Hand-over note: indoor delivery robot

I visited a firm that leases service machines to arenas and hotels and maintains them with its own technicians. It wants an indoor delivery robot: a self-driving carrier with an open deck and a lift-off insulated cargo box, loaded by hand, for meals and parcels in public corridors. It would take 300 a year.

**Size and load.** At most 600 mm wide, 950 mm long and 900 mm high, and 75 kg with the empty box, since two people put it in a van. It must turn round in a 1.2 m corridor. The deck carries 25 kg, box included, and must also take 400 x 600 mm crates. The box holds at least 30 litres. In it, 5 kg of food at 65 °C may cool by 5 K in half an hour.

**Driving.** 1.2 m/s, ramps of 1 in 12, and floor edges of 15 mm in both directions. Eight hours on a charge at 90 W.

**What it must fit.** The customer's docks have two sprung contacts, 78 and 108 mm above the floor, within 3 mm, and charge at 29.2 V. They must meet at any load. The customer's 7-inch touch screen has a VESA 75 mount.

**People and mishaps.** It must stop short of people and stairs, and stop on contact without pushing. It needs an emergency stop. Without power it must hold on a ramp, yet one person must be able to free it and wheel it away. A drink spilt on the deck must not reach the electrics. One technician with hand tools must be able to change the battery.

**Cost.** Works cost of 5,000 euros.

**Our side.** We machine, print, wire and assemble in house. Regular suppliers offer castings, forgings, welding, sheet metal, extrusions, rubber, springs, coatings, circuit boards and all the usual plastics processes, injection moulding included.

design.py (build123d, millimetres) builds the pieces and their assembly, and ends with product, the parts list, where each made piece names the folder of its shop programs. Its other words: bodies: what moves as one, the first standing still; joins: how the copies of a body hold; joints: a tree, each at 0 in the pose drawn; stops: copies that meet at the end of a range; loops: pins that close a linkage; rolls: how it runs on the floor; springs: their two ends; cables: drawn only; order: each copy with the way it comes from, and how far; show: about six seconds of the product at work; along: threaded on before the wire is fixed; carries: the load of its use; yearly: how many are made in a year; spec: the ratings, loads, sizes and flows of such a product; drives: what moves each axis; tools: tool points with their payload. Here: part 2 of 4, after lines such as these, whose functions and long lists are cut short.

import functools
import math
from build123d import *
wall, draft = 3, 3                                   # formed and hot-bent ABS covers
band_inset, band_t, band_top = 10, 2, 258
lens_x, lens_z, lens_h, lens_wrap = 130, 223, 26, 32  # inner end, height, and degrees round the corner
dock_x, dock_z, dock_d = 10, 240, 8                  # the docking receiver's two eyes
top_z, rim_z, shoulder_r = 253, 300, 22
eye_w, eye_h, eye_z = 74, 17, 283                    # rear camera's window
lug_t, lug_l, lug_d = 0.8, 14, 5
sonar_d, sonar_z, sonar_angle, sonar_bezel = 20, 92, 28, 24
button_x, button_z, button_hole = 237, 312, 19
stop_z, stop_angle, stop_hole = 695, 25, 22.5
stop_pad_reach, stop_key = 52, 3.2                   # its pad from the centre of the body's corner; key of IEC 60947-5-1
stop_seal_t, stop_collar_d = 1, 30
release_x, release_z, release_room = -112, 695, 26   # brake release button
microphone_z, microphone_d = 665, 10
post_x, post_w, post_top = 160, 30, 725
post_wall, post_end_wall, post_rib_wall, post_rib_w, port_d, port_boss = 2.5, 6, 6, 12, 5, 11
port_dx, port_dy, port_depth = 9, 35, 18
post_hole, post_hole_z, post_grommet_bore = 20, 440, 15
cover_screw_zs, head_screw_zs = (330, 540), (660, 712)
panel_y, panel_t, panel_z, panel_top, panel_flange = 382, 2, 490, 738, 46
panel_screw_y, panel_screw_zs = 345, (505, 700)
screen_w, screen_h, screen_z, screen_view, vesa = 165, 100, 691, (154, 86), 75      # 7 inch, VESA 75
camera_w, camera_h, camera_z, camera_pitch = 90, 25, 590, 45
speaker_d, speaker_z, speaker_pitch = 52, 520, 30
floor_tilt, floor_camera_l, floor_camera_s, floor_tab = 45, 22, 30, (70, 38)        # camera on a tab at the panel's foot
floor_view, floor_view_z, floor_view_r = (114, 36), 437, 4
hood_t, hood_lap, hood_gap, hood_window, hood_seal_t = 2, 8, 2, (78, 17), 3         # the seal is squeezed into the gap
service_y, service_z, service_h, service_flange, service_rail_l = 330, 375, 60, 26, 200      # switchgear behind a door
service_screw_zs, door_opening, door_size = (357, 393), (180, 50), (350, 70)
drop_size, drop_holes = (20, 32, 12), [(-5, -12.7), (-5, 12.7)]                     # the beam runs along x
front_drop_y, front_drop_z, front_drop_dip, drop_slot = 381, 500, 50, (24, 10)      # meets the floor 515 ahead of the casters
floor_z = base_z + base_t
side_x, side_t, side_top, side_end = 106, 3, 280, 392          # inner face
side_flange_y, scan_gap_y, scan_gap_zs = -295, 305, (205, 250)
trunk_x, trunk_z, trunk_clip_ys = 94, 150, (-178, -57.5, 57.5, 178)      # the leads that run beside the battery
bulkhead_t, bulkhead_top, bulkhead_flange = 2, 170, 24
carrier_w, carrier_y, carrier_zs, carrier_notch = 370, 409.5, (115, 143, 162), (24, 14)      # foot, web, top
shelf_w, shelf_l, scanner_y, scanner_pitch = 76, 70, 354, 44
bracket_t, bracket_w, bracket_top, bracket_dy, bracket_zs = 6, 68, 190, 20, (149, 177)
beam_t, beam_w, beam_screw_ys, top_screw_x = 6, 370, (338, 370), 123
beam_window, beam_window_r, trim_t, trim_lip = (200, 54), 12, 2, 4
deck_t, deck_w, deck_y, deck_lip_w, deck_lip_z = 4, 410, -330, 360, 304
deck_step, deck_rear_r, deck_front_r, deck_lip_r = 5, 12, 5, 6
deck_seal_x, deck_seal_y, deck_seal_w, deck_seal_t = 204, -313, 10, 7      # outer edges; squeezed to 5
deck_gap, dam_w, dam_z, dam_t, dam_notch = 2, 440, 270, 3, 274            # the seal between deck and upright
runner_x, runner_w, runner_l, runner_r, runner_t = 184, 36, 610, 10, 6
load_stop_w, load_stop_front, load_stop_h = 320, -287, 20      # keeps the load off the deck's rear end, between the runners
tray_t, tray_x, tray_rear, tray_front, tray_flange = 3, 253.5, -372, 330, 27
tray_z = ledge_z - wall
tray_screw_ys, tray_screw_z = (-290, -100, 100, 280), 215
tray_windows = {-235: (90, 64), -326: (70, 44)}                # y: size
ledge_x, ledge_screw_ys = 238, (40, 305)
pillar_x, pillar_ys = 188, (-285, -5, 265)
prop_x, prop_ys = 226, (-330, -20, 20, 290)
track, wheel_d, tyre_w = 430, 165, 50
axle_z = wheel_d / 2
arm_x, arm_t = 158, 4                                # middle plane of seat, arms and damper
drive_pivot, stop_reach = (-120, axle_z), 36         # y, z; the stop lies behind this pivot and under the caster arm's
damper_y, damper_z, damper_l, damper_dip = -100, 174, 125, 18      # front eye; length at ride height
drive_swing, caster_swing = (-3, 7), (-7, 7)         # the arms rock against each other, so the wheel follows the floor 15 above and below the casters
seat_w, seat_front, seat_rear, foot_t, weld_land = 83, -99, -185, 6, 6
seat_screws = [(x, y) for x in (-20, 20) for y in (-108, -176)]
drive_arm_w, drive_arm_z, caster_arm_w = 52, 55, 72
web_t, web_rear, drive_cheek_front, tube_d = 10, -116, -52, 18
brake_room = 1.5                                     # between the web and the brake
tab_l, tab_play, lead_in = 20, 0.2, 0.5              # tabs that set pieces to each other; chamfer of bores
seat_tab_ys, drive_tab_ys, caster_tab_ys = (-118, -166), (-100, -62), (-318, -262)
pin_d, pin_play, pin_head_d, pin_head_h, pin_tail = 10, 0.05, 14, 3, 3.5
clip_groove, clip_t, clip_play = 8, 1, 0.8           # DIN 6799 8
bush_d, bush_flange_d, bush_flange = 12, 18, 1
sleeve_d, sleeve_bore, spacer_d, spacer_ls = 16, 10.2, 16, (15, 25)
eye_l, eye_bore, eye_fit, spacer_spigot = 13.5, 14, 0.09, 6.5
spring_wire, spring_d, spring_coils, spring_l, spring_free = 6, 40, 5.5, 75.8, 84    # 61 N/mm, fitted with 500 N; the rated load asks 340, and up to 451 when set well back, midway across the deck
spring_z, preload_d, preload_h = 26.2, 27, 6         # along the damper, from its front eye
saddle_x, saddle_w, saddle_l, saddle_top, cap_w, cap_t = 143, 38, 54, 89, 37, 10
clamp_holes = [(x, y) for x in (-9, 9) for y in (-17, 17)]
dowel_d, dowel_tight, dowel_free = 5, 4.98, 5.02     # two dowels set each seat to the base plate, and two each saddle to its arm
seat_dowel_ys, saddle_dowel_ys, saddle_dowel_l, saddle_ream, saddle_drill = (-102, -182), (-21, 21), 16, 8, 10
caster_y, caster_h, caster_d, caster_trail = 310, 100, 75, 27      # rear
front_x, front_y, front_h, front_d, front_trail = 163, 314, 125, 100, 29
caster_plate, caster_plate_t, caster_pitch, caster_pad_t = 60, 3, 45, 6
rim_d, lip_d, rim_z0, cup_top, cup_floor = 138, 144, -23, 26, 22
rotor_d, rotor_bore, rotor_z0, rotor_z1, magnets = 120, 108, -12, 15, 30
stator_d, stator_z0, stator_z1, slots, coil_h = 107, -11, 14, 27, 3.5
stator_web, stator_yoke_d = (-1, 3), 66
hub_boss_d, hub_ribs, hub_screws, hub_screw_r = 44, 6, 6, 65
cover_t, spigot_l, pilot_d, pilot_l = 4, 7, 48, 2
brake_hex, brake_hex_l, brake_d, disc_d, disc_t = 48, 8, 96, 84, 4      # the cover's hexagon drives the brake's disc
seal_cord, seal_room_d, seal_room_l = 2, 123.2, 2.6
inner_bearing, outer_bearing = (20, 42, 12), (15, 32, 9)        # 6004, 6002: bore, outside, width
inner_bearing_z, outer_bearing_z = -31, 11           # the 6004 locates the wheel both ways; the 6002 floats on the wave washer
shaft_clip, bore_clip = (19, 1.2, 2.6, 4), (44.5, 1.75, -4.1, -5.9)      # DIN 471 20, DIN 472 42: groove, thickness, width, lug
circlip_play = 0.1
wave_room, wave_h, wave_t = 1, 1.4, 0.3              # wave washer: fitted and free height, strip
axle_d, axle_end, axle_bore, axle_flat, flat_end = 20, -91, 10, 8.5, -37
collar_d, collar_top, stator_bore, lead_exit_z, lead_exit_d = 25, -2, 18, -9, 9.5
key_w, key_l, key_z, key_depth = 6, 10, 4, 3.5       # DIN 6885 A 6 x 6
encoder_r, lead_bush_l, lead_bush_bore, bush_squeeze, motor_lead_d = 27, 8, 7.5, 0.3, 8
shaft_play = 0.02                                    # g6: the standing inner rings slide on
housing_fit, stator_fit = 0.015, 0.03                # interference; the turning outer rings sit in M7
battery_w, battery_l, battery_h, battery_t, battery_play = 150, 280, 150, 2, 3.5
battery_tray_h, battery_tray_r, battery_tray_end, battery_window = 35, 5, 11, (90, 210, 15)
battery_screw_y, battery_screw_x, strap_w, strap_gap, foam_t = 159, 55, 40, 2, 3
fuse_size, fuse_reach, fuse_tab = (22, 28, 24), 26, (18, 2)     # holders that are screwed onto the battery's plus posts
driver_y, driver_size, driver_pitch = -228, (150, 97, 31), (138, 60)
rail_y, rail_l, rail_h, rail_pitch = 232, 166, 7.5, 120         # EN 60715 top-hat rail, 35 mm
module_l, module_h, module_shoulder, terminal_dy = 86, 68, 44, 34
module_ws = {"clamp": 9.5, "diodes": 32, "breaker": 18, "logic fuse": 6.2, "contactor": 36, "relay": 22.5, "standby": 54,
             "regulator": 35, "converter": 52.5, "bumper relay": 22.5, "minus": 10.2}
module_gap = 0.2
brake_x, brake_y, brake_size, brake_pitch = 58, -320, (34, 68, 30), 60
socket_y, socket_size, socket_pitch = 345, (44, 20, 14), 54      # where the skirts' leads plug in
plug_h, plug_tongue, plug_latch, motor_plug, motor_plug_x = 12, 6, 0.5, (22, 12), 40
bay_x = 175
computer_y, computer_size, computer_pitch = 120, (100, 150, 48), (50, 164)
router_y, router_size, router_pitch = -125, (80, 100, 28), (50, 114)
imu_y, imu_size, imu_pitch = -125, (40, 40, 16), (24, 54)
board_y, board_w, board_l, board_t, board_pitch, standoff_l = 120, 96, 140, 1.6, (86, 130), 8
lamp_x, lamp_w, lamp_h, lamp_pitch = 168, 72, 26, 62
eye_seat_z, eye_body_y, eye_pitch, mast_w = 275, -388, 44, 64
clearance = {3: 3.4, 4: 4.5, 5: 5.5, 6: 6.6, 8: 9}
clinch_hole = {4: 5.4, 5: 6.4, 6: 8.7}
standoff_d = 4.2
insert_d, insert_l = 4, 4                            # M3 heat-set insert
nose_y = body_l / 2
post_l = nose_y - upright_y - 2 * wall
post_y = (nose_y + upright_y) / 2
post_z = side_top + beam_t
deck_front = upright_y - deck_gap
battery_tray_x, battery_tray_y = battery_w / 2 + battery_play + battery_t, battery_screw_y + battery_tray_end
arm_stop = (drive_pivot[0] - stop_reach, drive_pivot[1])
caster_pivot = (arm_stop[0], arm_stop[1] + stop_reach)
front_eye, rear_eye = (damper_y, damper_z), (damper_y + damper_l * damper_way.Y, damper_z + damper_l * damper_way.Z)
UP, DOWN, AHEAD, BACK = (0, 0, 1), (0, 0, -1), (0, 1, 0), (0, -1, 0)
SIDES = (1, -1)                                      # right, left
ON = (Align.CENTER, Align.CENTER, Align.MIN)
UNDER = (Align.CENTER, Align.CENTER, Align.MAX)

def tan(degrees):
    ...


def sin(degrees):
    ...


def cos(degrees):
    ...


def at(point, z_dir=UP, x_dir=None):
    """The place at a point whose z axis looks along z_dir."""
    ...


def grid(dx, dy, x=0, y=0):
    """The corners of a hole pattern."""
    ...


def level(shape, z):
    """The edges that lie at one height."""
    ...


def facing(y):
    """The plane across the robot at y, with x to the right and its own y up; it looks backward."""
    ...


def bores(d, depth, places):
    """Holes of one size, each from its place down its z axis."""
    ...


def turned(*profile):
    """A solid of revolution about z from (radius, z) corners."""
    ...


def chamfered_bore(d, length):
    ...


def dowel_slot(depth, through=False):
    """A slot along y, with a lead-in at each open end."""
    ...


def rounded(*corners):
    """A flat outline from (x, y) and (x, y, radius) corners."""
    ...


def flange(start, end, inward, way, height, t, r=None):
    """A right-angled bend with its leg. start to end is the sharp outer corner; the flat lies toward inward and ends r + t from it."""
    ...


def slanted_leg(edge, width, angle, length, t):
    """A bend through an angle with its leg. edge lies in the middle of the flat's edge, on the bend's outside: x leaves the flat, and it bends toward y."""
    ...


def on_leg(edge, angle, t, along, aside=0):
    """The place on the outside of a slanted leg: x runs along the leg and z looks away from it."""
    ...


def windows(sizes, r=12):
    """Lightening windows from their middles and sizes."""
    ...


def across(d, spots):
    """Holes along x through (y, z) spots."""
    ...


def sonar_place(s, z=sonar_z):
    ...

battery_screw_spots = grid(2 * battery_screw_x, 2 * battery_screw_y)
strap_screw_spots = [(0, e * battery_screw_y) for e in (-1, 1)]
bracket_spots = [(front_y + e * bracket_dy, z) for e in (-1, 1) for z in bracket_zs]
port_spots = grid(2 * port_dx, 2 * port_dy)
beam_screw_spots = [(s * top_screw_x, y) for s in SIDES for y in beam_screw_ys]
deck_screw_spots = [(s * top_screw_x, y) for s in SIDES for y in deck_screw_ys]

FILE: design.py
def make_caster_bracket():
    """Its origin lies on the caster's swivel axis."""
    x0, x1 = side_x + side_t - front_x, caster_plate / 2 + 4
    with BuildPart() as bracket:
        with BuildSketch():
            add(rounded((x0 + 2 * bracket_t, -bracket_w / 2), (x1, -bracket_w / 2, 6), (x1, bracket_w / 2, 6), (x0 + 2 * bracket_t, bracket_w / 2)))
            with Locations(grid(caster_pitch, caster_pitch)):
                Circle(3, mode=Mode.SUBTRACT)
        extrude(amount=bracket_t)
        add(flange((x0, -bracket_w / 2, 0), (x0, bracket_w / 2, 0), (1, 0, 0), UP, bracket_top - front_h, bracket_t))
        add(bores(6, bracket_t, [at((x0, y - front_y, z - front_h), (-1, 0, 0)) for y, z in bracket_spots]), mode=Mode.SUBTRACT)
    return bracket.part


lamp_spots = [(lamp_x + e * lamp_pitch / 2, lens_z) for e in (-1, 1)]
ledge_screw_spots = [(s * ledge_x, e * y) for e in (-1, 1) for s in SIDES for y in ledge_screw_ys]


def tray(holes):
    """An electronics tray of the right hand, with a flange to the side frame, a tab for the lamp board, and an apron that backs the bumper along the flank."""
    t, bend, x0, z = tray_t, 2 * tray_t, side_x + side_t, tray_z - tray_t
    tab0, tab1, flange_y = lamp_x - lamp_w / 2 - 4, lamp_x + lamp_w / 2 + 4, scan_gap_y - 8
    with BuildPart() as piece:
        with BuildSketch(Plane.XY.offset(z)):
            add(rounded((x0 + bend, -flange_y - 8), (x0 + bend + 5, -flange_y - 8), (tab0, tray_rear + bend + 6), (tab0, tray_rear + bend), (tab1, tray_rear + bend), (tab1, tray_rear + bend + 6),
                        (tray_x - bend - 5, -tray_front - 10), (tray_x - bend, -tray_front - 10), (tray_x - bend, tray_front), (x0 + bend + 5, tray_front, 4), (x0 + bend + 5, flange_y), (x0 + bend, flange_y)))
            add(windows({(lamp_x, y): size for y, size in tray_windows.items()}), mode=Mode.SUBTRACT)
            common = {clinch_hole[4]: [(x, y) for x, y in ledge_screw_spots if x > 0], clearance[4]: [(pillar_x, y) for y in pillar_ys] + [(prop_x, y) for y in prop_ys]}
            for d, spots in (*common.items(), *holes.items()):
                with Locations(spots):
                    Circle(d / 2, mode=Mode.SUBTRACT)
        extrude(amount=t)
        add(flange((x0, -flange_y - 8, z), (x0, flange_y, z), (1, 0, 0), UP, tray_flange, t))
        add(flange((tab0, tray_rear, z), (tab1, tray_rear, z), AHEAD, UP, lens_z + 10 - z, t))
        add(flange((tray_x, -tray_front - 10, tray_z), (tray_x, tray_front, tray_z), (-1, 0, 0), DOWN, tray_z - carrier_zs[0], t))
        add(bores(clinch_hole[5], t, [at((x0, y, tray_screw_z), (-1, 0, 0)) for y in tray_screw_ys]), mode=Mode.SUBTRACT)
        add(bores(standoff_d, t, [at((x, tray_rear, h), BACK) for x, h in lamp_spots]), mode=Mode.SUBTRACT)
    return piece.part


computer_spots, router_spots = grid(*computer_pitch, bay_x, computer_y), grid(*router_pitch, bay_x, router_y)
board_spots, imu_spots = grid(*board_pitch, bay_x, board_y), grid(*imu_pitch, bay_x, imu_y)


def make_right_tray():
    return tray({clinch_hole[4]: computer_spots + router_spots})


def make_left_tray():
    with BuildPart() as piece:
        add(mirror(tray({standoff_d: board_spots, clinch_hole[4]: imu_spots}), Plane.YZ, mode=Mode.PRIVATE))
    return piece.part


def make_deck():
    """Carries the load straight into the side frames; it is also the battery's hatch."""
    y0, y1 = deck_y + 2 * deck_t, deck_front
    with BuildPart() as deck:
        with BuildSketch():
            half = [(deck_lip_w / 2, y0), (deck_lip_w / 2, y0 + deck_step), (deck_w / 2, y0 + deck_step, deck_rear_r), (deck_w / 2, y1, deck_front_r)]
            add(rounded(*half, *[(-c[0], *c[1:]) for c in reversed(half)]))
        extrude(amount=deck_t)
        add(flange((-deck_lip_w / 2, deck_y, 0), (deck_lip_w / 2, deck_y, 0), AHEAD, UP, deck_lip_z - side_top, deck_t))
        fillet(deck.edges().filter_by(Axis.Y).group_by(Axis.Z)[-1], deck_lip_r)
        with Locations([(x, y, deck_t) for x, y in deck_screw_spots]):
            CounterSinkHole(clearance[5] / 2, 5.6, depth=deck_t, counter_sink_angle=90)
    return deck.part


def both_sides(*half):
    """The corners of an outline from those of its right half."""
    return [*half, *[(-x, *rest) for x, *rest in reversed(half)]]


deck_seal_outline = both_sides((deck_seal_x, deck_seal_y, 15), (deck_seal_x, deck_front - 1), (deck_seal_x - deck_seal_w, deck_front - 1), (deck_seal_x - deck_seal_w, deck_seal_y + deck_seal_w, 5))
upright_seal_outline = both_sides((dam_notch / 2, side_top), (dam_notch / 2, dam_z), (dam_w / 2, dam_z, 3), (dam_w / 2, rim_z - 1, 3))


def make_deck_seal():
    """Closed-cell foam between the deck and the floor of the recess; with the upright's seal it makes the recess a tight tray."""
    with BuildPart() as seal:
        extrude(rounded(*deck_seal_outline), deck_seal_t, dir=UP)
    return seal.part


def make_upright_seal():
    """Closed-cell foam on the upright's foot, against the front edges of deck, deck seal and top cover."""
    with BuildPart() as seal:
        extrude(rounded(*upright_seal_outline), dam_t, dir=UP)
    return seal.part


def make_runner():
    with BuildPart() as runner:
        with BuildSketch():
            RectangleRounded(runner_w, runner_l, runner_r)
        extrude(amount=runner_t)
    return runner.part


def make_load_stop():
    """Its origin lies on its front face; it ends where the deck's rear lip begins to bend."""
    with BuildPart() as block:
        with BuildSketch():
            RectangleRounded(load_stop_w, load_stop_front - deck_y - 2 * deck_t, 3, align=(Align.CENTER, Align.MAX))
        extrude(amount=load_stop_h)
    return block.part


def make_cross_beam():
    with BuildPart() as beam:
        with BuildSketch():
            RectangleRounded(beam_w, post_l - 1, 6)
            RectangleRounded(*beam_window, beam_window_r, mode=Mode.SUBTRACT)
            with Locations([(x, y - post_y) for x, y in beam_screw_spots], [(s * post_x + x, y) for s in SIDES for x, y in port_spots]):
                Circle(clearance[6] / 2, mode=Mode.SUBTRACT)
            with Locations([(s * post_x, 0) for s in SIDES]):
                SlotOverall(56, post_w - 2 * post_wall, rotation=90, mode=Mode.SUBTRACT)
        extrude(amount=beam_t)
    return beam.part


def post_section():
    """A hollow profile with a screw port in each corner, and a rib in each flank for the panels' threads."""
    with BuildSketch() as section:
        RectangleRounded(post_w, post_l, 2)
        with BuildSketch(mode=Mode.SUBTRACT):
            Rectangle(post_w - 2 * post_wall, post_l - 2 * post_end_wall)
            with Locations([(x + math.copysign(2, x), y + math.copysign(2, y)) for x, y in port_spots]):
                RectangleRounded(port_boss + 4, port_boss + 4, port_boss / 2, mode=Mode.SUBTRACT)
            with Locations([(s * post_w / 2, panel_screw_y - post_y - post_rib_w / 2) for s in SIDES]):
                RectangleRounded(2 * post_rib_wall, 2 * post_rib_w, 2, mode=Mode.SUBTRACT)
        with Locations(port_spots):
            Circle(port_d / 2, mode=Mode.SUBTRACT)
    return section.sketch


front_drops = [at((s * (post_x + post_w / 2), front_drop_y, front_drop_z), (s, 0, 0), (0, cos(front_drop_dip), -sin(front_drop_dip))) for s in SIDES]
post_taps = [(at((0, e * post_l / 2, z - post_z), (0, e, 0)), 4, post_end_wall) for e in (-1, 1) for z in cover_screw_zs + head_screw_zs]
post_taps += [(at((0, post_l / 2, service_z - post_z), AHEAD), 4, post_end_wall)]
post_taps += [(at((s * post_w / 2, panel_screw_y - post_y, z - post_z), (s, 0, 0)), 4, post_rib_wall) for s in SIDES for z in service_screw_zs + panel_screw_zs]
post_taps += [(Pos(-s * post_x, -post_y, -post_z) * place * Pos(x, y), 3, post_wall) for s, place in zip(SIDES, front_drops) for x, y in drop_holes]
post_holes = [at((s * post_w / 2, 0, post_hole_z - post_z), (s, 0, 0)) for s in SIDES]


def make_post():
    """Drilled alike on both flanks, so that it serves left and right."""
    with BuildPart() as post:
        extrude(post_section(), post_top - post_z)
        add(bores(6, port_depth, [at((x, y, 0), DOWN) for x, y in port_spots]), mode=Mode.SUBTRACT)
        for place, thread, depth in post_taps:
            add(bores(thread, depth, [place]), mode=Mode.SUBTRACT)
        add(bores(post_hole, post_wall, post_holes), mode=Mode.SUBTRACT)
    return post.part


panel_x = post_x - post_w / 2 - 0.2
screen_spots = grid(vesa, vesa, 0, screen_z)
camera_spots = [(s * camera_pitch / 2, camera_z) for s in SIDES]
speaker_spots = [(s * speaker_pitch / 2, speaker_z) for s in SIDES]
panel_lead_spots = [(0, screen_z), (0, camera_z), (0, speaker_z)]
floor_tab_edge = Plane((0, panel_y - panel_t, panel_z), x_dir=DOWN, z_dir=(1, 0, 0))
floor_camera_place = on_leg(floor_tab_edge, 90 - floor_tilt, panel_t, floor_camera_s)
floor_camera_spots = [(0, s * camera_pitch / 2) for s in SIDES]


def make_screen_panel():
    t = panel_t
    with BuildPart() as panel:
        with BuildSketch(facing(panel_y)):
            with Locations((0, (panel_z + panel_top) / 2)):
                Rectangle(2 * (panel_x - 2 * t), panel_top - panel_z)
            with Locations(screen_spots + camera_spots + speaker_spots):
                Circle(clearance[4] / 2, mode=Mode.SUBTRACT)
            with Locations(panel_lead_spots):
                Circle(8, mode=Mode.SUBTRACT)
            with Locations((release_x, release_z)):
                Circle(release_room / 2, mode=Mode.SUBTRACT)
        extrude(amount=t)
        for s in SIDES:
            add(flange((s * panel_x, panel_y, panel_z), (s * panel_x, panel_y, panel_top), (-s, 0, 0), BACK, panel_flange, t))
            add(bores(clearance[4] + 0.5, t, [at((s * panel_x, panel_screw_y, z), (s, 0, 0)) for z in panel_screw_zs]), mode=Mode.SUBTRACT)
        add(slanted_leg(floor_tab_edge, floor_tab[0], 90 - floor_tilt, floor_tab[1], t))
        add(bores(clearance[4], t, [floor_camera_place * Pos(x, y) for x, y in floor_camera_spots]), mode=Mode.SUBTRACT)
    return panel.part


floor_lens = floor_camera_place * at((floor_camera_l / 2, 0, camera_h / 2), (1, 0, 0), AHEAD)      # z runs along the view


def make_camera_hood():
    """Shuts the floor camera's window off from the switchgear. Its spigot sits in the cover's opening, and its floor drains outward."""
    (w, h), t = floor_view, hood_t
    from_floor = (Align.CENTER, Align.MAX, Align.MIN)
    with BuildPart() as hood:
        with Locations(floor_lens * Pos(0, camera_h / 2 + t, 0)):
            Box(w, w, w, align=from_floor)
        split(bisect_by=facing(nose_y - wall))
        with BuildSketch(facing(nose_y - wall)), Locations((0, floor_view_z)):
            RectangleRounded(w + 2 * hood_lap, h + 2 * hood_lap, floor_view_r)
        extrude(amount=t)
        split(bisect_by=Plane(floor_lens).offset(hood_gap))
        with Locations(floor_lens * Pos(0, camera_h / 2, hood_gap + t)):
            Box(w - 2 * t, w, w, align=from_floor, mode=Mode.SUBTRACT)
        with BuildSketch(Plane(floor_lens).offset(hood_gap)):
            RectangleRounded(*hood_window, 3)
        extrude(amount=t, mode=Mode.SUBTRACT)
        with BuildSketch(facing(nose_y)), Locations((0, floor_view_z)):
            RectangleRounded(w - 2 * tab_play, h - 2 * tab_play, floor_view_r - tab_play)
            RectangleRounded(w - 2 * t, h - 2 * t, floor_view_r - t, mode=Mode.SUBTRACT)
            with Locations((0, h / 2)):
                Rectangle(w, 2 * floor_view_r, mode=Mode.SUBTRACT)
        extrude(amount=wall)
    return hood.part


def make_hood_seal():
    """Closed-cell foam between the hood and the camera's face."""
    with BuildPart() as seal:
        with BuildSketch():
            RectangleRounded(camera_w, camera_h, 3)
            RectangleRounded(*hood_window, 3, mode=Mode.SUBTRACT)
        extrude(amount=hood_seal_t)
    return seal.part


service_rail_spots = [(s * rail_pitch / 2, service_z) for s in SIDES]


def make_switch_panel():
    """A channel between the posts, for the switchgear's rail."""
    t, foot, top = panel_t, service_z - service_h / 2, service_z + service_h / 2
    with BuildPart() as panel:
        with BuildSketch(facing(service_y)):
            with Locations((0, service_z)):
                Rectangle(2 * (panel_x - 2 * t), service_h)
            with Locations(service_rail_spots):
                Circle(clinch_hole[4] / 2, mode=Mode.SUBTRACT)
        extrude(amount=t)
        for s in SIDES:
            add(flange((s * panel_x, service_y - t, foot), (s * panel_x, service_y - t, top), (-s, 0, 0), AHEAD, service_flange, t))
            add(bores(clearance[4] + 0.5, t, [at((s * panel_x, panel_screw_y, z), (s, 0, 0)) for z in service_screw_zs]), mode=Mode.SUBTRACT)
    return panel.part


eye_mast_y = -scanner_y + 4
eye_mast_spots = [(s * scanner_pitch / 2, -scanner_y + scanner_pitch / 2) for s in SIDES]
eye_screw_spots = [(s * eye_pitch / 2, eye_body_y) for s in SIDES]
dock_spots = [(s * dock_x, dock_z) for s in SIDES]


def make_camera_mast():
    """A Z strip from the rear bulkhead's shelf up to the rear camera; it carries the docking receiver too."""
    t, w = bulkhead_t, mast_w
    with BuildPart() as mast:
        with Locations((0, eye_mast_y - t / 2, bulkhead_top + 2 * t)):
            Box(w, t, eye_seat_z - bulkhead_top - 4 * t, align=ON)
        add(flange((-w / 2, eye_mast_y - t, bulkhead_top), (w / 2, eye_mast_y - t, bulkhead_top), UP, AHEAD, 30, t))
        add(flange((-w / 2, eye_mast_y, eye_seat_z), (w / 2, eye_mast_y, eye_seat_z), DOWN, BACK, 47, t))
        add(bores(clinch_hole[4], t, [Pos(x, y, bulkhead_top + t) for x, y in eye_mast_spots]), mode=Mode.SUBTRACT)
        add(bores(clearance[4], t, [Pos(x, y, eye_seat_z) for x, y in eye_screw_spots]), mode=Mode.SUBTRACT)
        add(bores(clearance[4], t, [at((x, eye_mast_y, z), AHEAD) for x, z in dock_spots]), mode=Mode.SUBTRACT)
    return mast.part


def make_battery_tray():
    t, x, y = battery_t, battery_tray_x, battery_tray_y
    with BuildPart() as piece:
        with BuildSketch():
            Rectangle(2 * (x - 2 * t), 2 * y)
            with Locations(battery_screw_spots + strap_screw_spots):
                Circle(clearance[4] / 2 + 0.25, mode=Mode.SUBTRACT)
            RectangleRounded(*battery_window, mode=Mode.SUBTRACT)
        extrude(amount=t)
        for s in SIDES:
            add(flange((s * x, -y, 0), (s * x, y, 0), (-s, 0, 0), UP, battery_tray_h, t))
        fillet(piece.edges().filter_by(Axis.X).group_by(Axis.Z)[-1], battery_tray_r)
    return piece.part


def make_battery_strap():
    t, y, h, x = battery_t, battery_l / 2 + battery_play + battery_t, battery_h + strap_gap + battery_t, strap_w / 2
    with BuildPart() as strap:
        with Locations((0, 0, h - t)):
            Box(strap_w, 2 * (y - 2 * t), t, align=ON)
        for e in (-1, 1):
            add(flange((-x, e * y, h), (x, e * y, h), (0, -e, 0), DOWN, h - 2 * t, t))
            add(flange((-x, e * (y - t), 0), (x, e * (y - t), 0), UP, (0, e, 0), 25, t))
        add(bores(clearance[4] + 1, t, [Pos(x, y, t) for x, y in strap_screw_spots]), mode=Mode.SUBTRACT)
    return strap.part


# ======== Suspension; seat and arms are welded channels about x = 0, whose pieces serve both sides

def fork(swing, turn):
    """The mouth of an arm's tail, which opens ahead when turn is 0: its flanks meet the stop sleeve at each end of the swing."""
    low, high = (stop_reach * sin(angle) for angle in swing)
    with BuildSketch() as mouth, Locations(Pos(*arm_stop) * Rot(0, 0, turn) * Pos(9, -(low + high) / 2)):
        RectangleRounded(40, sleeve_d + high - low, 10)
    return mouth.sketch


def cheek(outline, holes, cuts=()):
    """A flat cheek in y and z, from x = 0 to its thickness, with reamed holes."""
    with BuildPart() as piece:
        with BuildSketch(Plane.YZ):
            add(outline)
            for cut in cuts:
                add(cut, mode=Mode.SUBTRACT)
        extrude(amount=arm_t)
        for d, spots in holes.items():
            add([at((0, y, z), (1, 0, 0)) * chamfered_bore(d, arm_t) for y, z in spots], mode=Mode.SUBTRACT)
    return piece.part


def tabbed(z, ys, depth):
    """The corners of a lower edge's tabs, from rear to front."""
    return [corner for y in sorted(ys) for corner in ((y - tab_l / 2, z), (y - tab_l / 2, z - depth), (y + tab_l / 2, z - depth), (y + tab_l / 2, z))]


def slotted_plate(width, y0, y1, t, tab_ys, spots):
    """A plate on which two cheeks stand, width apart over all, with four M6 threads."""
    with BuildPart() as plate:
        with BuildSketch():
            with Locations((0, (y0 + y1) / 2)):
                RectangleRounded(width + 2 * weld_land, y1 - y0, 5)
            with Locations([(s * (width - arm_t) / 2, y) for s in SIDES for y in tab_ys]):
                Rectangle(arm_t + 1.5 * tab_play, tab_l + tab_play, mode=Mode.SUBTRACT)
            with Locations(spots):
                Circle(3, mode=Mode.SUBTRACT)
        extrude(amount=t)
    return plate.part


seat_pin_spots = [drive_pivot, arm_stop, caster_pivot]
caster_screw_spots = grid(caster_pitch, caster_pitch, 0, -caster_y)
pad_rear, pad_front = -caster_y - caster_plate / 2 - 4, caster_tab_ys[1] + tab_l
drive_front, drive_tail = saddle_l / 2, arm_stop[0] - 7


def make_seat_foot():
    with BuildPart() as foot:
        add(slotted_plate(seat_w, seat_rear - 5, seat_front + 5, foot_t, seat_tab_ys, seat_screws))
        add([Pos(0, y) * chamfered_bore(dowel_tight, foot_t) for y in seat_dowel_ys], mode=Mode.SUBTRACT)
    return foot.part


def make_seat_cheek():
    z, (y, top) = floor_z + foot_t, (caster_pivot[0], caster_pivot[1] + 14)
    outline = rounded((seat_rear, z), *tabbed(z, seat_tab_ys, foot_t - 1), (seat_front, z), (seat_front, axle_z + 12, 12), (y + 10, top, 12), (y - 14, top, 12))
    return cheek(outline, {pin_d: seat_pin_spots})


def make_drive_web():
    """Ahead of the cheeks it steps inward, past the brake, to carry the saddle; it is turned over for the left arm."""
    half, inner, outer = drive_arm_w / 2 - arm_t, saddle_x - arm_x - saddle_w / 2, saddle_x - arm_x + saddle_w / 2 - brake_room
    with BuildPart() as web:
        with BuildSketch():
            add(rounded((-half, web_rear), (half, web_rear), (half, drive_cheek_front), (outer, drive_cheek_front, 4), (outer, drive_front, 4), (inner, drive_front, 4),
                        (inner, -drive_front, 10), (-half, drive_cheek_front - 5)))
            with Locations([(0, y) for y in drive_tab_ys]):
                Rectangle(drive_arm_w - 1, tab_l)
            with Locations((saddle_x - arm_x, 0)), Locations(clamp_holes):
                Circle(4, mode=Mode.SUBTRACT)
        extrude(amount=web_t)
        add([Pos(saddle_x - arm_x, y) * chamfered_bore(dowel_tight, web_t) for y in saddle_dowel_ys], mode=Mode.SUBTRACT)
    return web.part


def make_drive_cheek():
    z, top, tip = drive_arm_z - 5, axle_z + 23, damper_z + 12
    outline = rounded((drive_tail, z + 8, 3), (drive_tail + 24, z, 10), (drive_cheek_front, z, 3), (drive_cheek_front, top - 15, 25), (damper_y + 10, tip, 11), (damper_y - 14, tip, 11),
                      (drive_pivot[0] - 14, top, 10), (drive_tail, top, 3))
    slots = [Pos(y, drive_arm_z + web_t / 2) * Rectangle(tab_l + tab_play, web_t + 2 * tab_play) for y in drive_tab_ys]
    return cheek(outline, {pin_d: [front_eye]}, [fork(drive_swing, 180), Pos(*drive_pivot) * Circle((tube_d + tab_play) / 2), *slots])


def make_pivot_tube():
    """Welded through the drive arm, it spans the seat and takes the two bushes."""
    with BuildPart() as tube:
        Cylinder(tube_d / 2, caster_arm_w, align=ON)
        add(chamfered_bore(bush_d, caster_arm_w), mode=Mode.SUBTRACT)
    return tube.part


def make_caster_pad():
    return slotted_plate(caster_arm_w, pad_rear, pad_front, caster_pad_t, caster_tab_ys, caster_screw_spots)


def make_caster_cheek():
    z, tail, rear, front, top = caster_h + caster_pad_t, arm_stop[1] - 7, arm_stop[0] - 20, arm_stop[0] + 20, rear_eye[1] + 13
    outline = rounded((pad_rear + 5, z), *tabbed(z, caster_tab_ys, caster_pad_t - 1), (rear - 4, z, 8), (rear, tail, 3), (front, tail, 3), (front, caster_pivot[1] + 12, 14),
                      (rear_eye[0], top, 25), (pad_rear + 5, z + 12, 6))
    return cheek(outline, {bush_d: [caster_pivot], pin_d: [rear_eye]}, [fork(caster_swing, -90)])


def pin(grip):
    """A headed pin with a groove for an E-clip; z = 0 is under its head."""
    r, groove, end = (pin_d - pin_play) / 2, -grip - clip_play, -grip - clip_play - pin_tail
    return turned((0, pin_head_h), (pin_head_d / 2 - 0.5, pin_head_h), (pin_head_d / 2, pin_head_h - 0.5), (pin_head_d / 2, 0), (r, 0), (r, groove), (clip_groove / 2, groove),
                  (clip_groove / 2, groove - clip_t - 0.05), (r, groove - clip_t - 0.05), (r, end + 0.8), (r - 0.8, end), (0, end))


def make_seat_pin():
    return pin(seat_w)


def make_front_eye_pin():
    return pin(drive_arm_w)


def make_rear_eye_pin():
    return pin(caster_arm_w)


def ring(bore, outside, length):
    return turned((bore / 2, 0), (outside / 2, 0), (outside / 2, length), (bore / 2, length))


def eye_spacer(length):
    """Its spigot is pressed into a damper's eye, and it turns on the pin; z = 0 is its shoulder."""
    r = (eye_bore + eye_fit) / 2
    with BuildPart() as spacer:
        add(turned((0, -spacer_spigot), (r - lead_in, -spacer_spigot), (r, lead_in - spacer_spigot), (r, 0), (spacer_d / 2, 0), (spacer_d / 2, length), (0, length)))
        add(Pos(0, 0, -spacer_spigot) * chamfered_bore(sleeve_bore, length + spacer_spigot), mode=Mode.SUBTRACT)
    return spacer.part


def make_short_spacer():
    return eye_spacer(spacer_ls[0])


def make_long_spacer():
    return eye_spacer(spacer_ls[1])


sleeve_l = seat_w - 2 * arm_t - 1


def make_stop_sleeve():
    return ring(sleeve_bore, sleeve_d, sleeve_l)


def make_spring():
    return ring(spring_d - 2 * spring_wire, spring_d, spring_l)


saddle_z = drive_arm_z + web_t


def make_axle_saddle():
    with BuildPart() as saddle:
        Box(saddle_w, saddle_l, saddle_top - saddle_z, align=ON)
        add(across(axle_d, [(0, axle_z - saddle_z)]), mode=Mode.SUBTRACT)
        with Locations(clamp_holes):
            Hole(clearance[8] / 2)
        r, pilot = dowel_free / 2, dowel_d / 2 - 0.1
        socket = turned((0, 0), (r + lead_in, 0), (r, lead_in), (r, saddle_ream), (pilot, saddle_ream), (pilot, saddle_drill), (0, saddle_drill + pilot * tan(20)))
        add([Pos(0, saddle_dowel_ys[0]) * socket, Pos(0, saddle_dowel_ys[1]) * dowel_slot(saddle_ream)], mode=Mode.SUBTRACT)
    return saddle.part


def make_axle_cap():
    with BuildPart() as cap:
        with BuildSketch():
            RectangleRounded(cap_w, saddle_l + 2, 4)
            with Locations(clamp_holes):
                Circle(clearance[8] / 2, mode=Mode.SUBTRACT)
        extrude(amount=cap_t)
    return cap.part


# ======== Hub motor; z runs outward along the axle, and the axle's flat looks along +x

hub_screw_spots = [(hub_screw_r * cos(k * 360 / hub_screws), hub_screw_r * sin(k * 360 / hub_screws)) for k in range(hub_screws)]
hub_tap_depth, hub_drill_depth = 10, 13
collar_z = inner_bearing_z + inner_bearing[2]
axle_tip = outer_bearing_z + outer_bearing[2]
shoulder_z = outer_bearing_z - wave_room
pocket_z, pocket_r = axle_tip + 1.5, 13
cover_z = rim_z0 - cover_t
axle_bore_end = lead_exit_z + 2
axle_r = (axle_d - shaft_play) / 2
shaft_groove_w, bore_groove_w = shaft_clip[1] + circlip_play, bore_clip[1] + circlip_play


def make_axle():
    outer, stator, c = (outer_bearing[0] - shaft_play) / 2, (stator_bore + stator_fit) / 2, lead_in
    with BuildPart() as axle:
        add(turned((axle_bore / 2, axle_end), (axle_r - c, axle_end), (axle_r, axle_end + c), (axle_r, collar_z), (collar_d / 2, collar_z), (collar_d / 2, collar_top),
                   (stator, collar_top), (stator, shoulder_z - c), (stator - c, shoulder_z), (outer, shoulder_z), (outer, axle_tip - 2 * c), (outer - 2 * c, axle_tip),
                   (0, axle_tip), (0, axle_bore_end + axle_bore / 2 * tan(20)), (axle_bore / 2, axle_bore_end)))
        add(Pos(0, 0, inner_bearing_z - shaft_groove_w) * ring(shaft_clip[0], collar_d, shaft_groove_w), mode=Mode.SUBTRACT)
        with Locations((axle_flat, 0, axle_end)):
            Box(axle_d, axle_d, flat_end - axle_end, align=(Align.MIN, Align.CENTER, Align.MIN), mode=Mode.SUBTRACT)
        with BuildSketch(Plane.YZ.offset(stator_bore / 2 - key_depth)), Locations((0, key_z)):
            SlotOverall(key_l, key_w, rotation=90)
        extrude(amount=key_w, mode=Mode.SUBTRACT)
        add(bores(lead_exit_d, collar_d / 2, [at((collar_d / 2, 0, lead_exit_z), (1, 0, 0))]), mode=Mode.SUBTRACT)
    return axle.part


cup_room_r, rib_top, rib_t, cast_draft = rotor_d / 2 - 3, 19, 4, 3


def cup_ribs():
    with BuildPart() as ribs:
        half = [(rib_t / 2 + 3, cup_floor + 1), (rib_t / 2 + 3, cup_floor), (rib_t / 2 + 0.2, cup_floor, 1.5), (rib_t / 2 - 0.2, rib_top, 1)]
        for k in range(hub_ribs):
            with BuildSketch(Plane.YZ.rotated((0, 0, k * 360 / hub_ribs)).offset(hub_boss_d / 2 - 2)):
                add(rounded(*half, *[(-c[0], *c[1:]) for c in reversed(half)]))
            extrude(amount=cup_room_r - hub_boss_d / 2 + 3, dir=(cos(k * 360 / hub_ribs), sin(k * 360 / hub_ribs), 0))
    return ribs.part


def cup_room():
    """The cast inside of the cup, from the rotor's shoulder round to the bearing boss."""
    lean = (cup_floor - rotor_z1) * tan(cast_draft)
    return [(cup_room_r, rotor_z1), (cup_room_r - lean, cup_floor - 2), (cup_room_r - lean - 2, cup_floor), (hub_boss_d / 2 + lean + 2, cup_floor), (hub_boss_d / 2 + lean, cup_floor - 2), (hub_boss_d / 2, outer_bearing_z)]


def make_hub_cup():
    seat = (outer_bearing[1] - housing_fit) / 2
    with BuildPart() as cup:
        add(turned((0, cup_top), (lip_d / 2 - 1, cup_top), (lip_d / 2, cup_top - 1), (lip_d / 2, -rim_z0), (rim_d / 2, -rim_z0), (rim_d / 2, rim_z0 + 0.8), (rim_d / 2 - 0.8, rim_z0),
                   (seal_room_d / 2 + 0.5, rim_z0), (seal_room_d / 2, rim_z0 + 0.5), (seal_room_d / 2, rim_z0 + seal_room_l), (rotor_d / 2 + 0.3, rim_z0 + seal_room_l), (rotor_d / 2, rim_z0 + seal_room_l + 0.3), (rotor_d / 2, rotor_z1), *cup_room(),
                   (seat + 0.5, outer_bearing_z), (seat, outer_bearing_z + 0.5), (seat, axle_tip), (pocket_r, axle_tip), (pocket_r - 1, pocket_z), (0, pocket_z)))
        add(cup_ribs())
        add(bores(4, hub_tap_depth, [at((x, y, rim_z0), DOWN) for x, y in hub_screw_spots]), mode=Mode.SUBTRACT)
        add(bores(3.3, hub_drill_depth, [at((x, y, rim_z0), DOWN) for x, y in hub_screw_spots]), mode=Mode.SUBTRACT)
    return cup.part


spigot_r, spigot_z, cover_bore = rotor_d / 2 - 0.03, rim_z0 + spigot_l, 37
pilot_z, hex_z = spigot_z + pilot_l, cover_z - brake_hex_l


def make_hub_cover():
    seat = (inner_bearing[1] - housing_fit) / 2
    with BuildPart() as cover:
        add(turned((0, cover_z), (lip_d / 2 - 1, cover_z), (lip_d / 2, cover_z + 1), (lip_d / 2, rim_z0), (spigot_r, rim_z0), (spigot_r, spigot_z - 0.5), (spigot_r - 0.5, spigot_z),
                   (pilot_d / 2, spigot_z), (pilot_d / 2, pilot_z - 0.5), (pilot_d / 2 - 0.5, pilot_z), (0, pilot_z)))
        with BuildSketch(Plane.XY.offset(hex_z)):
            RegularPolygon(brake_hex / 2, 6, major_radius=False)
        extrude(amount=brake_hex_l)
        add(turned((0, hex_z), (cover_bore / 2, hex_z), (cover_bore / 2, inner_bearing_z), (seat, inner_bearing_z), (seat, pilot_z - lead_in), (seat + lead_in, pilot_z), (0, pilot_z)), mode=Mode.SUBTRACT)
        add(Pos(0, 0, collar_z) * ring(cover_bore, bore_clip[0], bore_groove_w), mode=Mode.SUBTRACT)
        with Locations([at((x, y, cover_z), DOWN) for x, y in hub_screw_spots]):
            CounterSinkHole(clearance[4] / 2, 4.5, counter_sink_angle=90)
    return cover.part

def make_tyre():
    with BuildPart() as tyre:
        with BuildSketch(Plane.XZ):
            half = [(rim_d / 2, -rim_z0), (lip_d / 2 + 0.5, -rim_z0), (lip_d / 2 + 2.5, tyre_w / 2), (wheel_d / 2, tyre_w / 2, 6)]
            add(rounded(*half, *[(c[0], -c[1], *c[2:]) for c in reversed(half)]))
        revolve(axis=Axis.Z)
    return tyre.part


# ======== Circuit boards

def make_control_board():
    with BuildPart() as board:
        with BuildSketch():
            RectangleRounded(board_w, board_l, 3)
            with Locations(grid(*board_pitch)):
                Circle(1.6, mode=Mode.SUBTRACT)
        extrude(amount=board_t)
    return board.part


def make_lamp_board():
    with BuildPart() as board:
        with BuildSketch():
            RectangleRounded(lamp_w, lamp_h, 2)
            with GridLocations(lamp_pitch, 0, 2, 1):
                Circle(1.6, mode=Mode.SUBTRACT)
        extrude(amount=board_t)
    return board.part


# ======== Standard parts

def socket_screw(d, length, head, key):
    """head: its (radius, z) corners from the top of the axis round to the shank."""
    with BuildPart() as screw:
        add(turned(*head, (d / 2, -length + d / 8), (d / 2 - d / 8, -length), (0, -length)))
        with BuildSketch(Plane.XY.offset(head[0][1])):
            RegularPolygon(key / 2, 6, major_radius=False)
        extrude(amount=-0.35 * d, mode=Mode.SUBTRACT)
    return screw.part


@functools.cache
def button_screw(d, length):
    r, k, key = {3: (2.85, 1.65, 2), 4: (3.8, 2.2, 2.5), 5: (4.75, 2.75, 3), 6: (5.25, 3.3, 4), 8: (7, 4.4, 5)}[d]       # ISO 7380
    return socket_screw(d, length, [(0, k), (0.48 * r, k), (0.78 * r, 0.62 * k), (r, 0.15 * k), (r, 0), (d / 2, 0)], key)


@functools.cache
def cap_screw(d, length):
    r, key = {3: (2.75, 2.5), 6: (5, 5), 8: (6.5, 6)}[d]                                                                  # ISO 4762
    return socket_screw(d, length, [(0, d), (r - d / 10, d), (r, 0.9 * d), (r, 0), (d / 2, 0)], key)


@functools.cache
def flat_screw(d, length):
    r, key = 1.12 * d, {3: 2, 4: 2.5, 5: 3}[d]                                                                            # ISO 10642
    return socket_screw(d, length, [(0, 0), (r, 0), (d / 2, d / 2 - r)], key)


@functools.cache
def nut(d, flats, height):
    with BuildPart() as piece:
        with BuildSketch():
            RegularPolygon(flats / 2, 6, major_radius=False)
            Circle(d / 2, mode=Mode.SUBTRACT)
        extrude(amount=height)
    return piece.part


def make_lock_nut():
    with BuildPart() as piece:                                                                                            # ISO 10511 M3
        add(nut(3, 5.5, 2.4))
        add(turned((1.5, 2.4), (2.6, 2.4), (2.2, 4), (1.5, 4)))
    return piece.part


def make_thumb_screw():
    return turned((0, 3.5), (7.5, 3.5), (8, 3), (8, 0), (2, 0), (2, -11.5), (1.5, -12), (0, -12))                         # DIN 653 M4 x 12


def make_wave_washer():
    """At its free height; z = 0 is its middle."""
    crest, r = (wave_h - wave_t) / 2, outer_bearing[0] / 2
    wave = [(-r - 3, -crest), (-r, -crest), (-2, crest), (2, crest), (r, -crest), (r + 3, -crest)]
    with BuildPart() as washer:
        with BuildSketch(Plane.XZ):
            Polygon(*[(x, z - wave_t / 2) for x, z in wave], *[(x, z + wave_t / 2) for x, z in reversed(wave)], align=None)
        extrude(amount=r + 3, both=True)
        add(Pos(0, 0, -wave_h) * ring(2 * r + 0.2, 2 * r + 5, 2 * wave_h), mode=Mode.INTERSECT)
    return washer.part


@functools.cache
def clinch_nut(d):
    r, h = {4: (3.95, 2), 5: (4.35, 2), 6: (5.5, 4)}[d]
    return turned((d / 2, -0.9), (clinch_hole[d] / 2, -0.9), (clinch_hole[d] / 2, 0), (r, 0), (r, h), (d / 2, h))


def make_insert():
    return turned((1.5, 0), (insert_d / 2, 0), (insert_d / 2, -insert_l), (1.5, -insert_l))


def dowel(length):
    r = dowel_d / 2
    return turned((0, 0), (r - 0.5, 0), (r, 0.5), (r, length - 0.5), (r - 0.5, length), (0, length))                      # ISO 2338


def circlip(groove_d, t, width, lug):
    """As it sits in its groove; width and lug count outward, and are negative on a ring for a bore."""
    r = groove_d / 2
    with BuildPart() as clip:
        with BuildSketch():
            Circle(r + max(width, 0))
            Circle(r + min(width, 0), mode=Mode.SUBTRACT)
            with Locations([Rot(0, 0, s * math.degrees(abs(lug) / 2 / r)) * Pos(r + 0.6 * lug, 0) for s in SIDES]):
                Circle(0.4 * abs(lug))
                Circle(0.2 * abs(lug), mode=Mode.SUBTRACT)
            Rectangle(groove_d, 1.5, align=(Align.MIN, Align.CENTER), mode=Mode.SUBTRACT)
        extrude(amount=t)
    return clip.part


def make_e_clip():
    with BuildPart() as clip:
        with BuildSketch():
            Circle(clip_groove)
            Circle(clip_groove / 2, mode=Mode.SUBTRACT)
            Polygon((0, 3.3), (10, 3.3), (10, -3.3), (0, -3.3), align=None, mode=Mode.SUBTRACT)
        extrude(amount=clip_t)
    return clip.part


def make_bush():
    """As it sits once pressed in; its oversize is left out"""
    return turned((pin_d / 2 + 0.02, -arm_t), (bush_d / 2, -arm_t), (bush_d / 2, 0), (bush_flange_d / 2, 0), (bush_flange_d / 2, bush_flange), (pin_d / 2 + 0.02, bush_flange))


def bearing_rings(bore, outside, width):
    r = (bore + 0.32 * (outside - bore)) / 2
    race = lambda r: [(r, 0), (r, width / 4), (r + 1.2, width / 4 + 0.5), (r + 1.2, 3 * width / 4 - 0.5), (r, 3 * width / 4), (r, width)]
    return turned((bore / 2, 0), *race(r), (bore / 2, width)), turned((outside / 2, 0), *race(r + 0.1), (outside / 2, width))


def make_o_ring():
    with BuildPart() as seal:
        Torus((rotor_d + seal_cord) / 2 - 0.2, seal_cord / 2)
    return seal.part


def make_key():
    with BuildPart() as key:
        with BuildSketch():
            SlotOverall(key_l, key_w)
        extrude(amount=key_w)
    return key.part


def make_pillar(height):
    with BuildPart() as pillar:
        with BuildSketch():
            RegularPolygon(4, 6, major_radius=False)
        extrude(amount=height)
        add(bores(4, 12, [at((0, 0, 0), DOWN), at((0, 0, height))]), mode=Mode.SUBTRACT)
    return pillar.part


def make_grommet(hole, opening, t):
    r, bore = hole / 2, opening / 2
    return turned((bore, -2), (r + 2, -2), (r + 2, 0), (r, 0), (r, t), (r + 1.2, t), (r, t + 2), (bore, t + 2))


def make_edge_trim():
    """A rubber channel round the cross beam's window."""
    w, l = beam_window
    with BuildPart() as trim:
        for grow, z, h in ((1.2, -trim_t, trim_t), (0, 0, beam_t), (trim_lip, beam_t, trim_t)):
            with BuildSketch(Plane.XY.offset(z)):
                RectangleRounded(w + 2 * grow, l + 2 * grow, beam_window_r + grow)
                RectangleRounded(w - 2 * trim_t, l - 2 * trim_t, beam_window_r - trim_t, mode=Mode.SUBTRACT)
            extrude(amount=h)
    return trim.part


def make_lead_bush():
    """Its inner mouth is flared for the leads' bend."""
    r, bore = (lead_exit_d + bush_squeeze) / 2, lead_bush_bore / 2
    return turned((bore + 0.8, 0), (r, 0), (r, lead_bush_l), (bore, lead_bush_l), (bore, 2.5))


def make_cable_clip():
    """A self-adhesive loop on z = 0; the leads run along x."""
    h = 2 * (side_x - trunk_x)
    with BuildPart() as clip:
        Box(18, h + 2, 2, align=ON)
        with BuildSketch(Plane.YZ), Locations((0, h / 2)):
            RectangleRounded(h + 2, h, 4)
            RectangleRounded(h - 1, h - 3, 2.5, mode=Mode.SUBTRACT)
        extrude(amount=3, both=True)
    return clip.part


def make_lug():
    with BuildPart() as lug:
        with BuildSketch():
            Circle(3.5)
            Rectangle(lug_l / 2, lug_d - 1, align=(Align.MIN, Align.CENTER))
            Circle(1.6, mode=Mode.SUBTRACT)
        extrude(amount=lug_t)
        with Locations(at((lug_l, 0, lug_d / 2), (1, 0, 0))):
            Cylinder(lug_d / 2, lug_l - 6, align=UNDER)
    return lug.part


# ======== Bought units

def case(w, l, h, r=3, tapped=()):
    """A plain case on z = 0 with M4 threads in its underside."""
    with BuildPart() as piece:
        with BuildSketch():
            RectangleRounded(w, l, r)
        extrude(amount=h)
        if tapped:
            add(bores(4, unit_thread, [at((x, y, 0), DOWN) for x, y in tapped]), mode=Mode.SUBTRACT)
    return piece.part


def flanged_case(size, pitch):
    """A case with a flange at each end, which is screwed down from above."""
    with BuildPart() as piece:
        add(case(*size))
        add(case(size[0], pitch[1] + 12, 3))
        with Locations(grid(*pitch)):
            Hole(clearance[4] / 2)
    return piece.part


def tongue(w, l):
    """The part of a plug that enters its socket, below z = 0; one corner is cut off as the key, and a latch on each flank keeps it in."""
    x, y = w / 2 - 2, l / 2 - 2
    with BuildPart() as piece:
        extrude(rounded((-x, -y), (x, -y), (x, y - 3), (x - 3, y), (-x, y)), plug_tongue, dir=DOWN)
        with BuildSketch(Plane.YZ):
            Polygon(*both_sides((y, -plug_tongue), (y + plug_latch, -plug_tongue / 2)), align=None)
        extrude(amount=3, both=True)
    return piece.part


def make_plug(w, l):
    with BuildPart() as piece:
        add(case(w, l, plug_h, 2))
        add(tongue(w, l))
    return piece.part


def make_skirt_socket():
    w, l, h = socket_size
    with BuildPart() as socket:
        add(case(w, l, h, 2))
        add(case(socket_pitch + 8, l, 3))
        add(Pos(0, 0, h) * tongue(w, l), mode=Mode.SUBTRACT)
        with GridLocations(socket_pitch, 0, 2, 1):
            Hole(clearance[3] / 2)
    return socket.part


def plug_seat(z):
    """The corners of a button's tail that ends at z, with the groove for its plug's latch."""
    r = button_hole / 2 - 1
    return [(r, z + plug_tongue), (r - plug_latch, z + plug_tongue - 2), (r, z + plug_tongue - 2), (r, z), (0, z)]


def make_button_plug():
    """It is pushed over a button's tail, which ends at z = 0."""
    r = button_hole / 2
    return turned(*plug_seat(0), (0, -plug_h), (r - 3, -plug_h), (r, -4), (r, plug_tongue))


unit_thread = 8
race_d, fork_gap, caster_tread = 44, 28, 25
caster_axle, front_axle = (0, -caster_trail, caster_d / 2 - caster_h), (0, -front_trail, front_d / 2 - front_h)


def make_caster_plate():
    """The caster's plate and fork have their origin on top of the plate."""
    with BuildPart() as plate:
        with BuildSketch():
            RectangleRounded(caster_plate, caster_plate, 6)
            with Locations(grid(caster_pitch, caster_pitch)):
                Circle(3.25, mode=Mode.SUBTRACT)
        extrude(amount=-caster_plate_t)
        add(turned((0, -3), (race_d / 2, -3), (race_d / 2, -9), (6, -9), (6, -16), (11, -16), (11, -19), (0, -19)))
    return plate.part


def make_caster_fork(axle):
    _, y, z = axle
    with BuildPart() as piece:
        add(turned((6.05, -9.05), (race_d / 2, -9.05), (race_d / 2, -15.95), (6.05, -15.95)))
        for s in SIDES:
            with BuildSketch(Plane.YZ.offset(s * fork_gap / 2)):
                add(rounded((14, -15), (-14, -15), (y - 12, z + 8, 10), (y - 9, z - 10, 8), (y + 10, z - 10, 8), (14, -30, 10)))
            extrude(amount=2.5, dir=(s, 0, 0))
        with Locations(at(axle, (1, 0, 0))):
            Cylinder(4, fork_gap + 5.6)
    return piece.part


def make_caster_wheel(d):
    half = [(4.04, fork_gap / 2 - 0.2), (11, fork_gap / 2 - 0.2), (12, 8), (d / 2 - 11.5, 8), (d / 2 - 10.5, caster_tread / 2), (d / 2, caster_tread / 2, 5)]
    with BuildPart() as wheel:
        with BuildSketch(Plane.XZ):
            add(rounded(*half, *[(c[0], -c[1], *c[2:]) for c in reversed(half)]))
        revolve(axis=Axis.Z)
    return wheel.part


def damper_end(z, profile):
    """One half of the damper: its turned shape along z, and an eye along x."""
    with BuildPart() as half:
        add(turned(*profile))
        with Locations(at((0, 0, z), (1, 0, 0))):
            Cylinder(10, eye_l)
            Cylinder(eye_bore / 2, eye_l, mode=Mode.SUBTRACT)
    return half.part


def make_damper_body():
    return damper_end(0, [(0, 6), (6, 6), (6, 12), (preload_d / 2, 14), (preload_d / 2, 32), (11, 34), (11, 78), (4.03, 78), (4.03, 30), (0, 30)])


def make_damper_rod():
    seat = spring_z + spring_l
    return damper_end(damper_l, [(0, 52), (4, 52), (4, seat), (spring_d / 2 + 1, seat), (spring_d / 2 + 1, seat + 3), (6, seat + 7), (6, damper_l - 6), (0, damper_l - 6)])


def make_preload_ring():
    return ring(preload_d, spring_d + 2, preload_h)


def make_stator():
    """Laminated teeth with their coils on a keyed carrier."""
    yoke, hub = stator_yoke_d / 2, stator_bore / 2 + 7
    with BuildPart() as stator:
        add(turned((stator_bore / 2, collar_top), (hub, collar_top), (hub, stator_web[0]), (yoke, stator_web[0]), (yoke, stator_z0), (yoke + 5, stator_z0), (yoke + 5, stator_z1),
                   (yoke, stator_z1), (yoke, stator_web[1]), (hub, stator_web[1]), (hub, shoulder_z - 2), (stator_bore / 2 + 1, shoulder_z - 2), (stator_bore / 2 + 1, shoulder_z), (stator_bore / 2, shoulder_z)))
        with BuildSketch(Plane.XY.offset(stator_z0 - coil_h)), PolarLocations(yoke + 11, slots):
            Rectangle(13, 8)
        extrude(amount=stator_z1 - stator_z0 + 2 * coil_h)
        with BuildSketch(Plane.XY.offset(stator_z0)):
            Circle(stator_d / 2)
            Circle(stator_d / 2 - 3.5, mode=Mode.SUBTRACT)
            with PolarLocations(stator_d / 2, slots, 180 / slots):
                Rectangle(10, 2, mode=Mode.SUBTRACT)
        extrude(amount=stator_z1 - stator_z0)
        Box(stator_bore / 2 + key_w - key_depth + 0.3, key_w, 40, align=(Align.MIN, Align.CENTER, Align.CENTER), mode=Mode.SUBTRACT)
        add(bores(clearance[3], 6, [Pos(x, y, stator_web[1] + 1) for x, y in encoder_spots]), mode=Mode.SUBTRACT)
    return stator.part


encoder_spots = [(s * 6, encoder_r - 1) for s in SIDES]


def make_rotor():
    """A steel ring lined with magnets."""
    with BuildPart() as rotor:
        with BuildSketch(Plane.XY.offset(rotor_z0)):
            Circle(rotor_d / 2 - 0.03)
            Circle(rotor_bore / 2, mode=Mode.SUBTRACT)
            with PolarLocations(rotor_bore / 2, magnets):
                Rectangle(5, 1.2, mode=Mode.SUBTRACT)
        extrude(amount=rotor_z1 - rotor_z0)
    return rotor.part


def make_encoder_ring():
    return ring(pilot_d + 0.1, 2 * encoder_r + 6, 3)


def make_encoder_head():
    with BuildPart() as head:
        with Locations((0, encoder_r, stator_web[0])):
            Box(20, 8.5, 11, align=UNDER)
        add(bores(3, 8, [Pos(x, y, stator_web[0]) for x, y in encoder_spots]), mode=Mode.SUBTRACT)
    return head.part


brake_back, disc_z = saddle_x + saddle_w / 2 - track / 2, hex_z + 0.5


def make_brake_body():
    """Coil, springs and both pressure plates. Its D bore sits on the axle's flat, between the flat's end and the saddle."""
    r, bore, room, face = brake_d / 2, brake_hex / 2 + 5, disc_d / 2 + 1, cover_z - 1.5
    with BuildPart() as body:
        add(turned((0, brake_back), (r - 1, brake_back), (r, brake_back + 1), (r, face), (bore, face), (bore, disc_z + disc_t + 0.1), (room, disc_z + disc_t + 0.1), (room, disc_z - 0.1),
                   (bore, disc_z - 0.1), (bore, flat_end), (0, flat_end)))
        with BuildSketch(Plane.XY.offset(brake_back)):
            Circle(axle_d / 2 + 0.01)
            with Locations((axle_flat + 0.02, 0)):
                Rectangle(axle_d, axle_d, align=(Align.MIN, Align.CENTER), mode=Mode.SUBTRACT)
        extrude(amount=flat_end - brake_back, mode=Mode.SUBTRACT)
    return body.part


def make_brake_disc():
    with BuildPart() as disc:
        with BuildSketch(Plane.XY.offset(disc_z)):
            Circle(disc_d / 2)
            RegularPolygon(brake_hex / 2 + 0.04, 6, major_radius=False, mode=Mode.SUBTRACT)
        extrude(amount=disc_t)
    return disc.part


battery_posts = {"plus": (50, 110), "minus": (-50, 110), "socket": (50, 60), "data": (-50, 60), "switch": (-50, 10), "charge plus": (50, -110), "charge minus": (-50, -110)}
terminal_h, terminal_thread = 8, 12
fused_posts = [(*battery_posts[name], battery_h + terminal_h) for name in ("plus", "charge plus")]


def make_battery():
    with BuildPart() as battery:
        add(case(battery_w, battery_l, battery_h, 6))
        fillet(level(battery, 0) + level(battery, battery_h), 3)
        with Locations([(x, y, battery_h) for x, y in battery_posts.values()]):
            Cylinder(8, terminal_h, align=ON)
        add(bores(6, terminal_thread, [Pos(top) for top in fused_posts]), mode=Mode.SUBTRACT)
    return battery.part


def make_post_fuse():
    """An insulated holder on a copper tab, which lies on the post; its lead leaves along y."""
    with BuildPart() as holder:
        with BuildSketch():
            SlotCenterPoint((0, fuse_reach / 2), (0, 0), fuse_tab[0])
            Circle(clearance[6] / 2, mode=Mode.SUBTRACT)
        extrude(amount=fuse_tab[1])
        add(Pos(0, fuse_reach, 0) * case(*fuse_size))
    return holder.part


def make_driver():
    w, l, h = driver_size
    with BuildPart() as driver:
        add(case(w, l, 3))
        Box(w - 26, l, h, align=ON)
        with Locations((0, 0, h)), GridLocations(0, 56, 1, 2):
            Box(w - 34, 12, terminal_h, align=ON)
        add([Pos(s * motor_plug_x, -28, h + terminal_h) * tongue(*motor_plug) for s in SIDES], mode=Mode.SUBTRACT)
        with Locations(grid(*driver_pitch)):
            Hole(clearance[4] / 2)
    return driver.part


def make_brake_relay():
    w, l, h = brake_size
    with BuildPart() as relay:
        add(case(w, l, 3))
        Box(w, l - 18, h, align=ON)
        with GridLocations(0, brake_pitch, 1, 2):
            Hole(clearance[4] / 2)
    return relay.part


def make_rail(length):
    half = [(13.5, 0), (13.5, rail_h - 1), (17.5, rail_h - 1), (17.5, rail_h), (12.5, rail_h), (12.5, 1)]
    with BuildPart() as rail:
        with BuildSketch(Plane.YZ):
            Polygon(*half, *[(-y, z) for y, z in reversed(half)], align=None)
        extrude(amount=length / 2, both=True)
        with GridLocations(rail_pitch, 0, 2, 1):
            Hole(2.6)
    return rail.part


def module(name):
    """A case for the top-hat rail, with a terminal shoulder at each end, or an end clamp."""
    foot = [(17.55, rail_h), (17.55, rail_h - 1.05), (17, rail_h - 1.05), (18.5, 3)]
    body = [(25, 3), (25, 28), (18, 35)] if name == "clamp" else [(module_l / 2, 3), (module_l / 2, module_shoulder), (22.5, module_shoulder), (22.5, module_h)]
    with BuildPart() as piece:
        with BuildSketch(Plane.YZ):
            Polygon(*both_sides(*foot, *body), align=None)
        extrude(amount=module_ws[name] / 2, both=True)
        if name == "breaker":
            with Locations((0, 6, module_h)):
                Box(12, 6, 9, align=ON)
    return piece.part


def row_xs(row):
    """The middles of a row of modules that is centred on its rail."""
    pitches = [module_ws[name] + module_gap for name in row]
    return [sum(pitches) / 2 - sum(pitches[:k]) - pitch / 2 for k, pitch in enumerate(pitches)]


def make_scanner():
    with BuildPart() as scanner:
        add(case(60, 60, 38, 6, grid(scanner_pitch, scanner_pitch)))
        add(turned((0, 38), (28, 38), (27, 74), (24, 77), (0, 77)))
    return scanner.part


def make_computer():
    w, l, h = computer_size
    with BuildPart() as computer:
        add(flanged_case(computer_size, computer_pitch))
        with Locations((0, 0, h)), GridLocations(8, 0, 11, 1):
            Box(4, l, 6, align=UNDER, mode=Mode.SUBTRACT)
    return computer.part


def make_rear_camera():
    with BuildPart() as camera:
        add(case(84, 22, 2 * (eye_z - eye_seat_z), 2, [(x, 0) for x, _ in eye_screw_spots]))
        with BuildSketch(facing(-11)), Locations((0, eye_z - eye_seat_z)):
            SlotOverall(eye_w - 3, eye_h - 3)
        extrude(amount=nose_y + eye_body_y - 13.5)
    return camera.part


def make_docking_receiver():
    """Two infrared eyes at the ends of shading tubes; z = 0 is its back."""
    with BuildPart() as receiver:
        add(case(40, 20, 24, 3, [(x, 0) for x, _ in dock_spots]))
        with Locations([(x, 0, 24) for x, _ in dock_spots]):
            Cylinder(dock_d / 2, nose_y - band_inset + eye_mast_y - bulkhead_t - 24, align=ON)
    return receiver.part


def make_drop_sensor():
    """It lies on its side, and is screwed through."""
    with BuildPart() as sensor:
        add(case(*drop_size, 2))
        with Locations(drop_holes):
            Hole(clearance[3] / 2)
    return sensor.part


def make_microphone():
    r = microphone_d / 2 - 0.05
    return turned((0, 0), (r, 0), (r, -wall), (r + 4, -wall), (r + 4, -wall - 5), (0, -wall - 5))


sonar_l, panel_part_l, stop_l, unit_depth = 20, 30, 42, nose_y - wall - panel_y - 1


def make_sonar():
    """It looks out level; the back of its bezel leans as the skirt does."""
    lean = (sonar_place(1).inverse() * sonar_place(1, sonar_z + 1)).position.Z
    with BuildPart() as sonar:
        add(turned((0, 2), (7, 2), (7.5, 3), (sonar_bezel / 2, 3), (sonar_bezel / 2, -3), (0, -3)))
        split(bisect_by=Plane((0, 0, 0), z_dir=(0, -lean, 1)))
        with Locations((0, 0, 2)):
            Cylinder(sonar_d / 2 - 0.03, sonar_l + 2, align=UNDER)
    return sonar.part


def panel_part(face):
    """A button or socket with an M19 neck; its bezel bears on z = 0."""
    r = button_hole / 2
    return turned((0, face), (r - 2, face), (r - 2, 2), (r + 0.5, 2), (r + 1.5, 0), (r, 0), (r, -12), (r - 1, -12), *plug_seat(-panel_part_l))


def make_stop_button():
    """The lug under its collar lies in the hole's notch."""
    with BuildPart() as button:
        add(turned((0, 24), (12, 23), (20, 19), (20, 14), (9, 12), (9, 6), (stop_collar_d / 2, 6), (stop_collar_d / 2, stop_seal_t), (11, stop_seal_t),
                   (11, -14), (10, -14), (10, 8 - stop_l), (button_hole / 2 - 1, 8 - stop_l), *plug_seat(-stop_l)))
        with Locations((stop_hole / 2, 0, 0)):
            Cylinder((stop_key - tab_play) / 2, wall - 1, align=UNDER)
    return button.part


stop_nut_d = 29
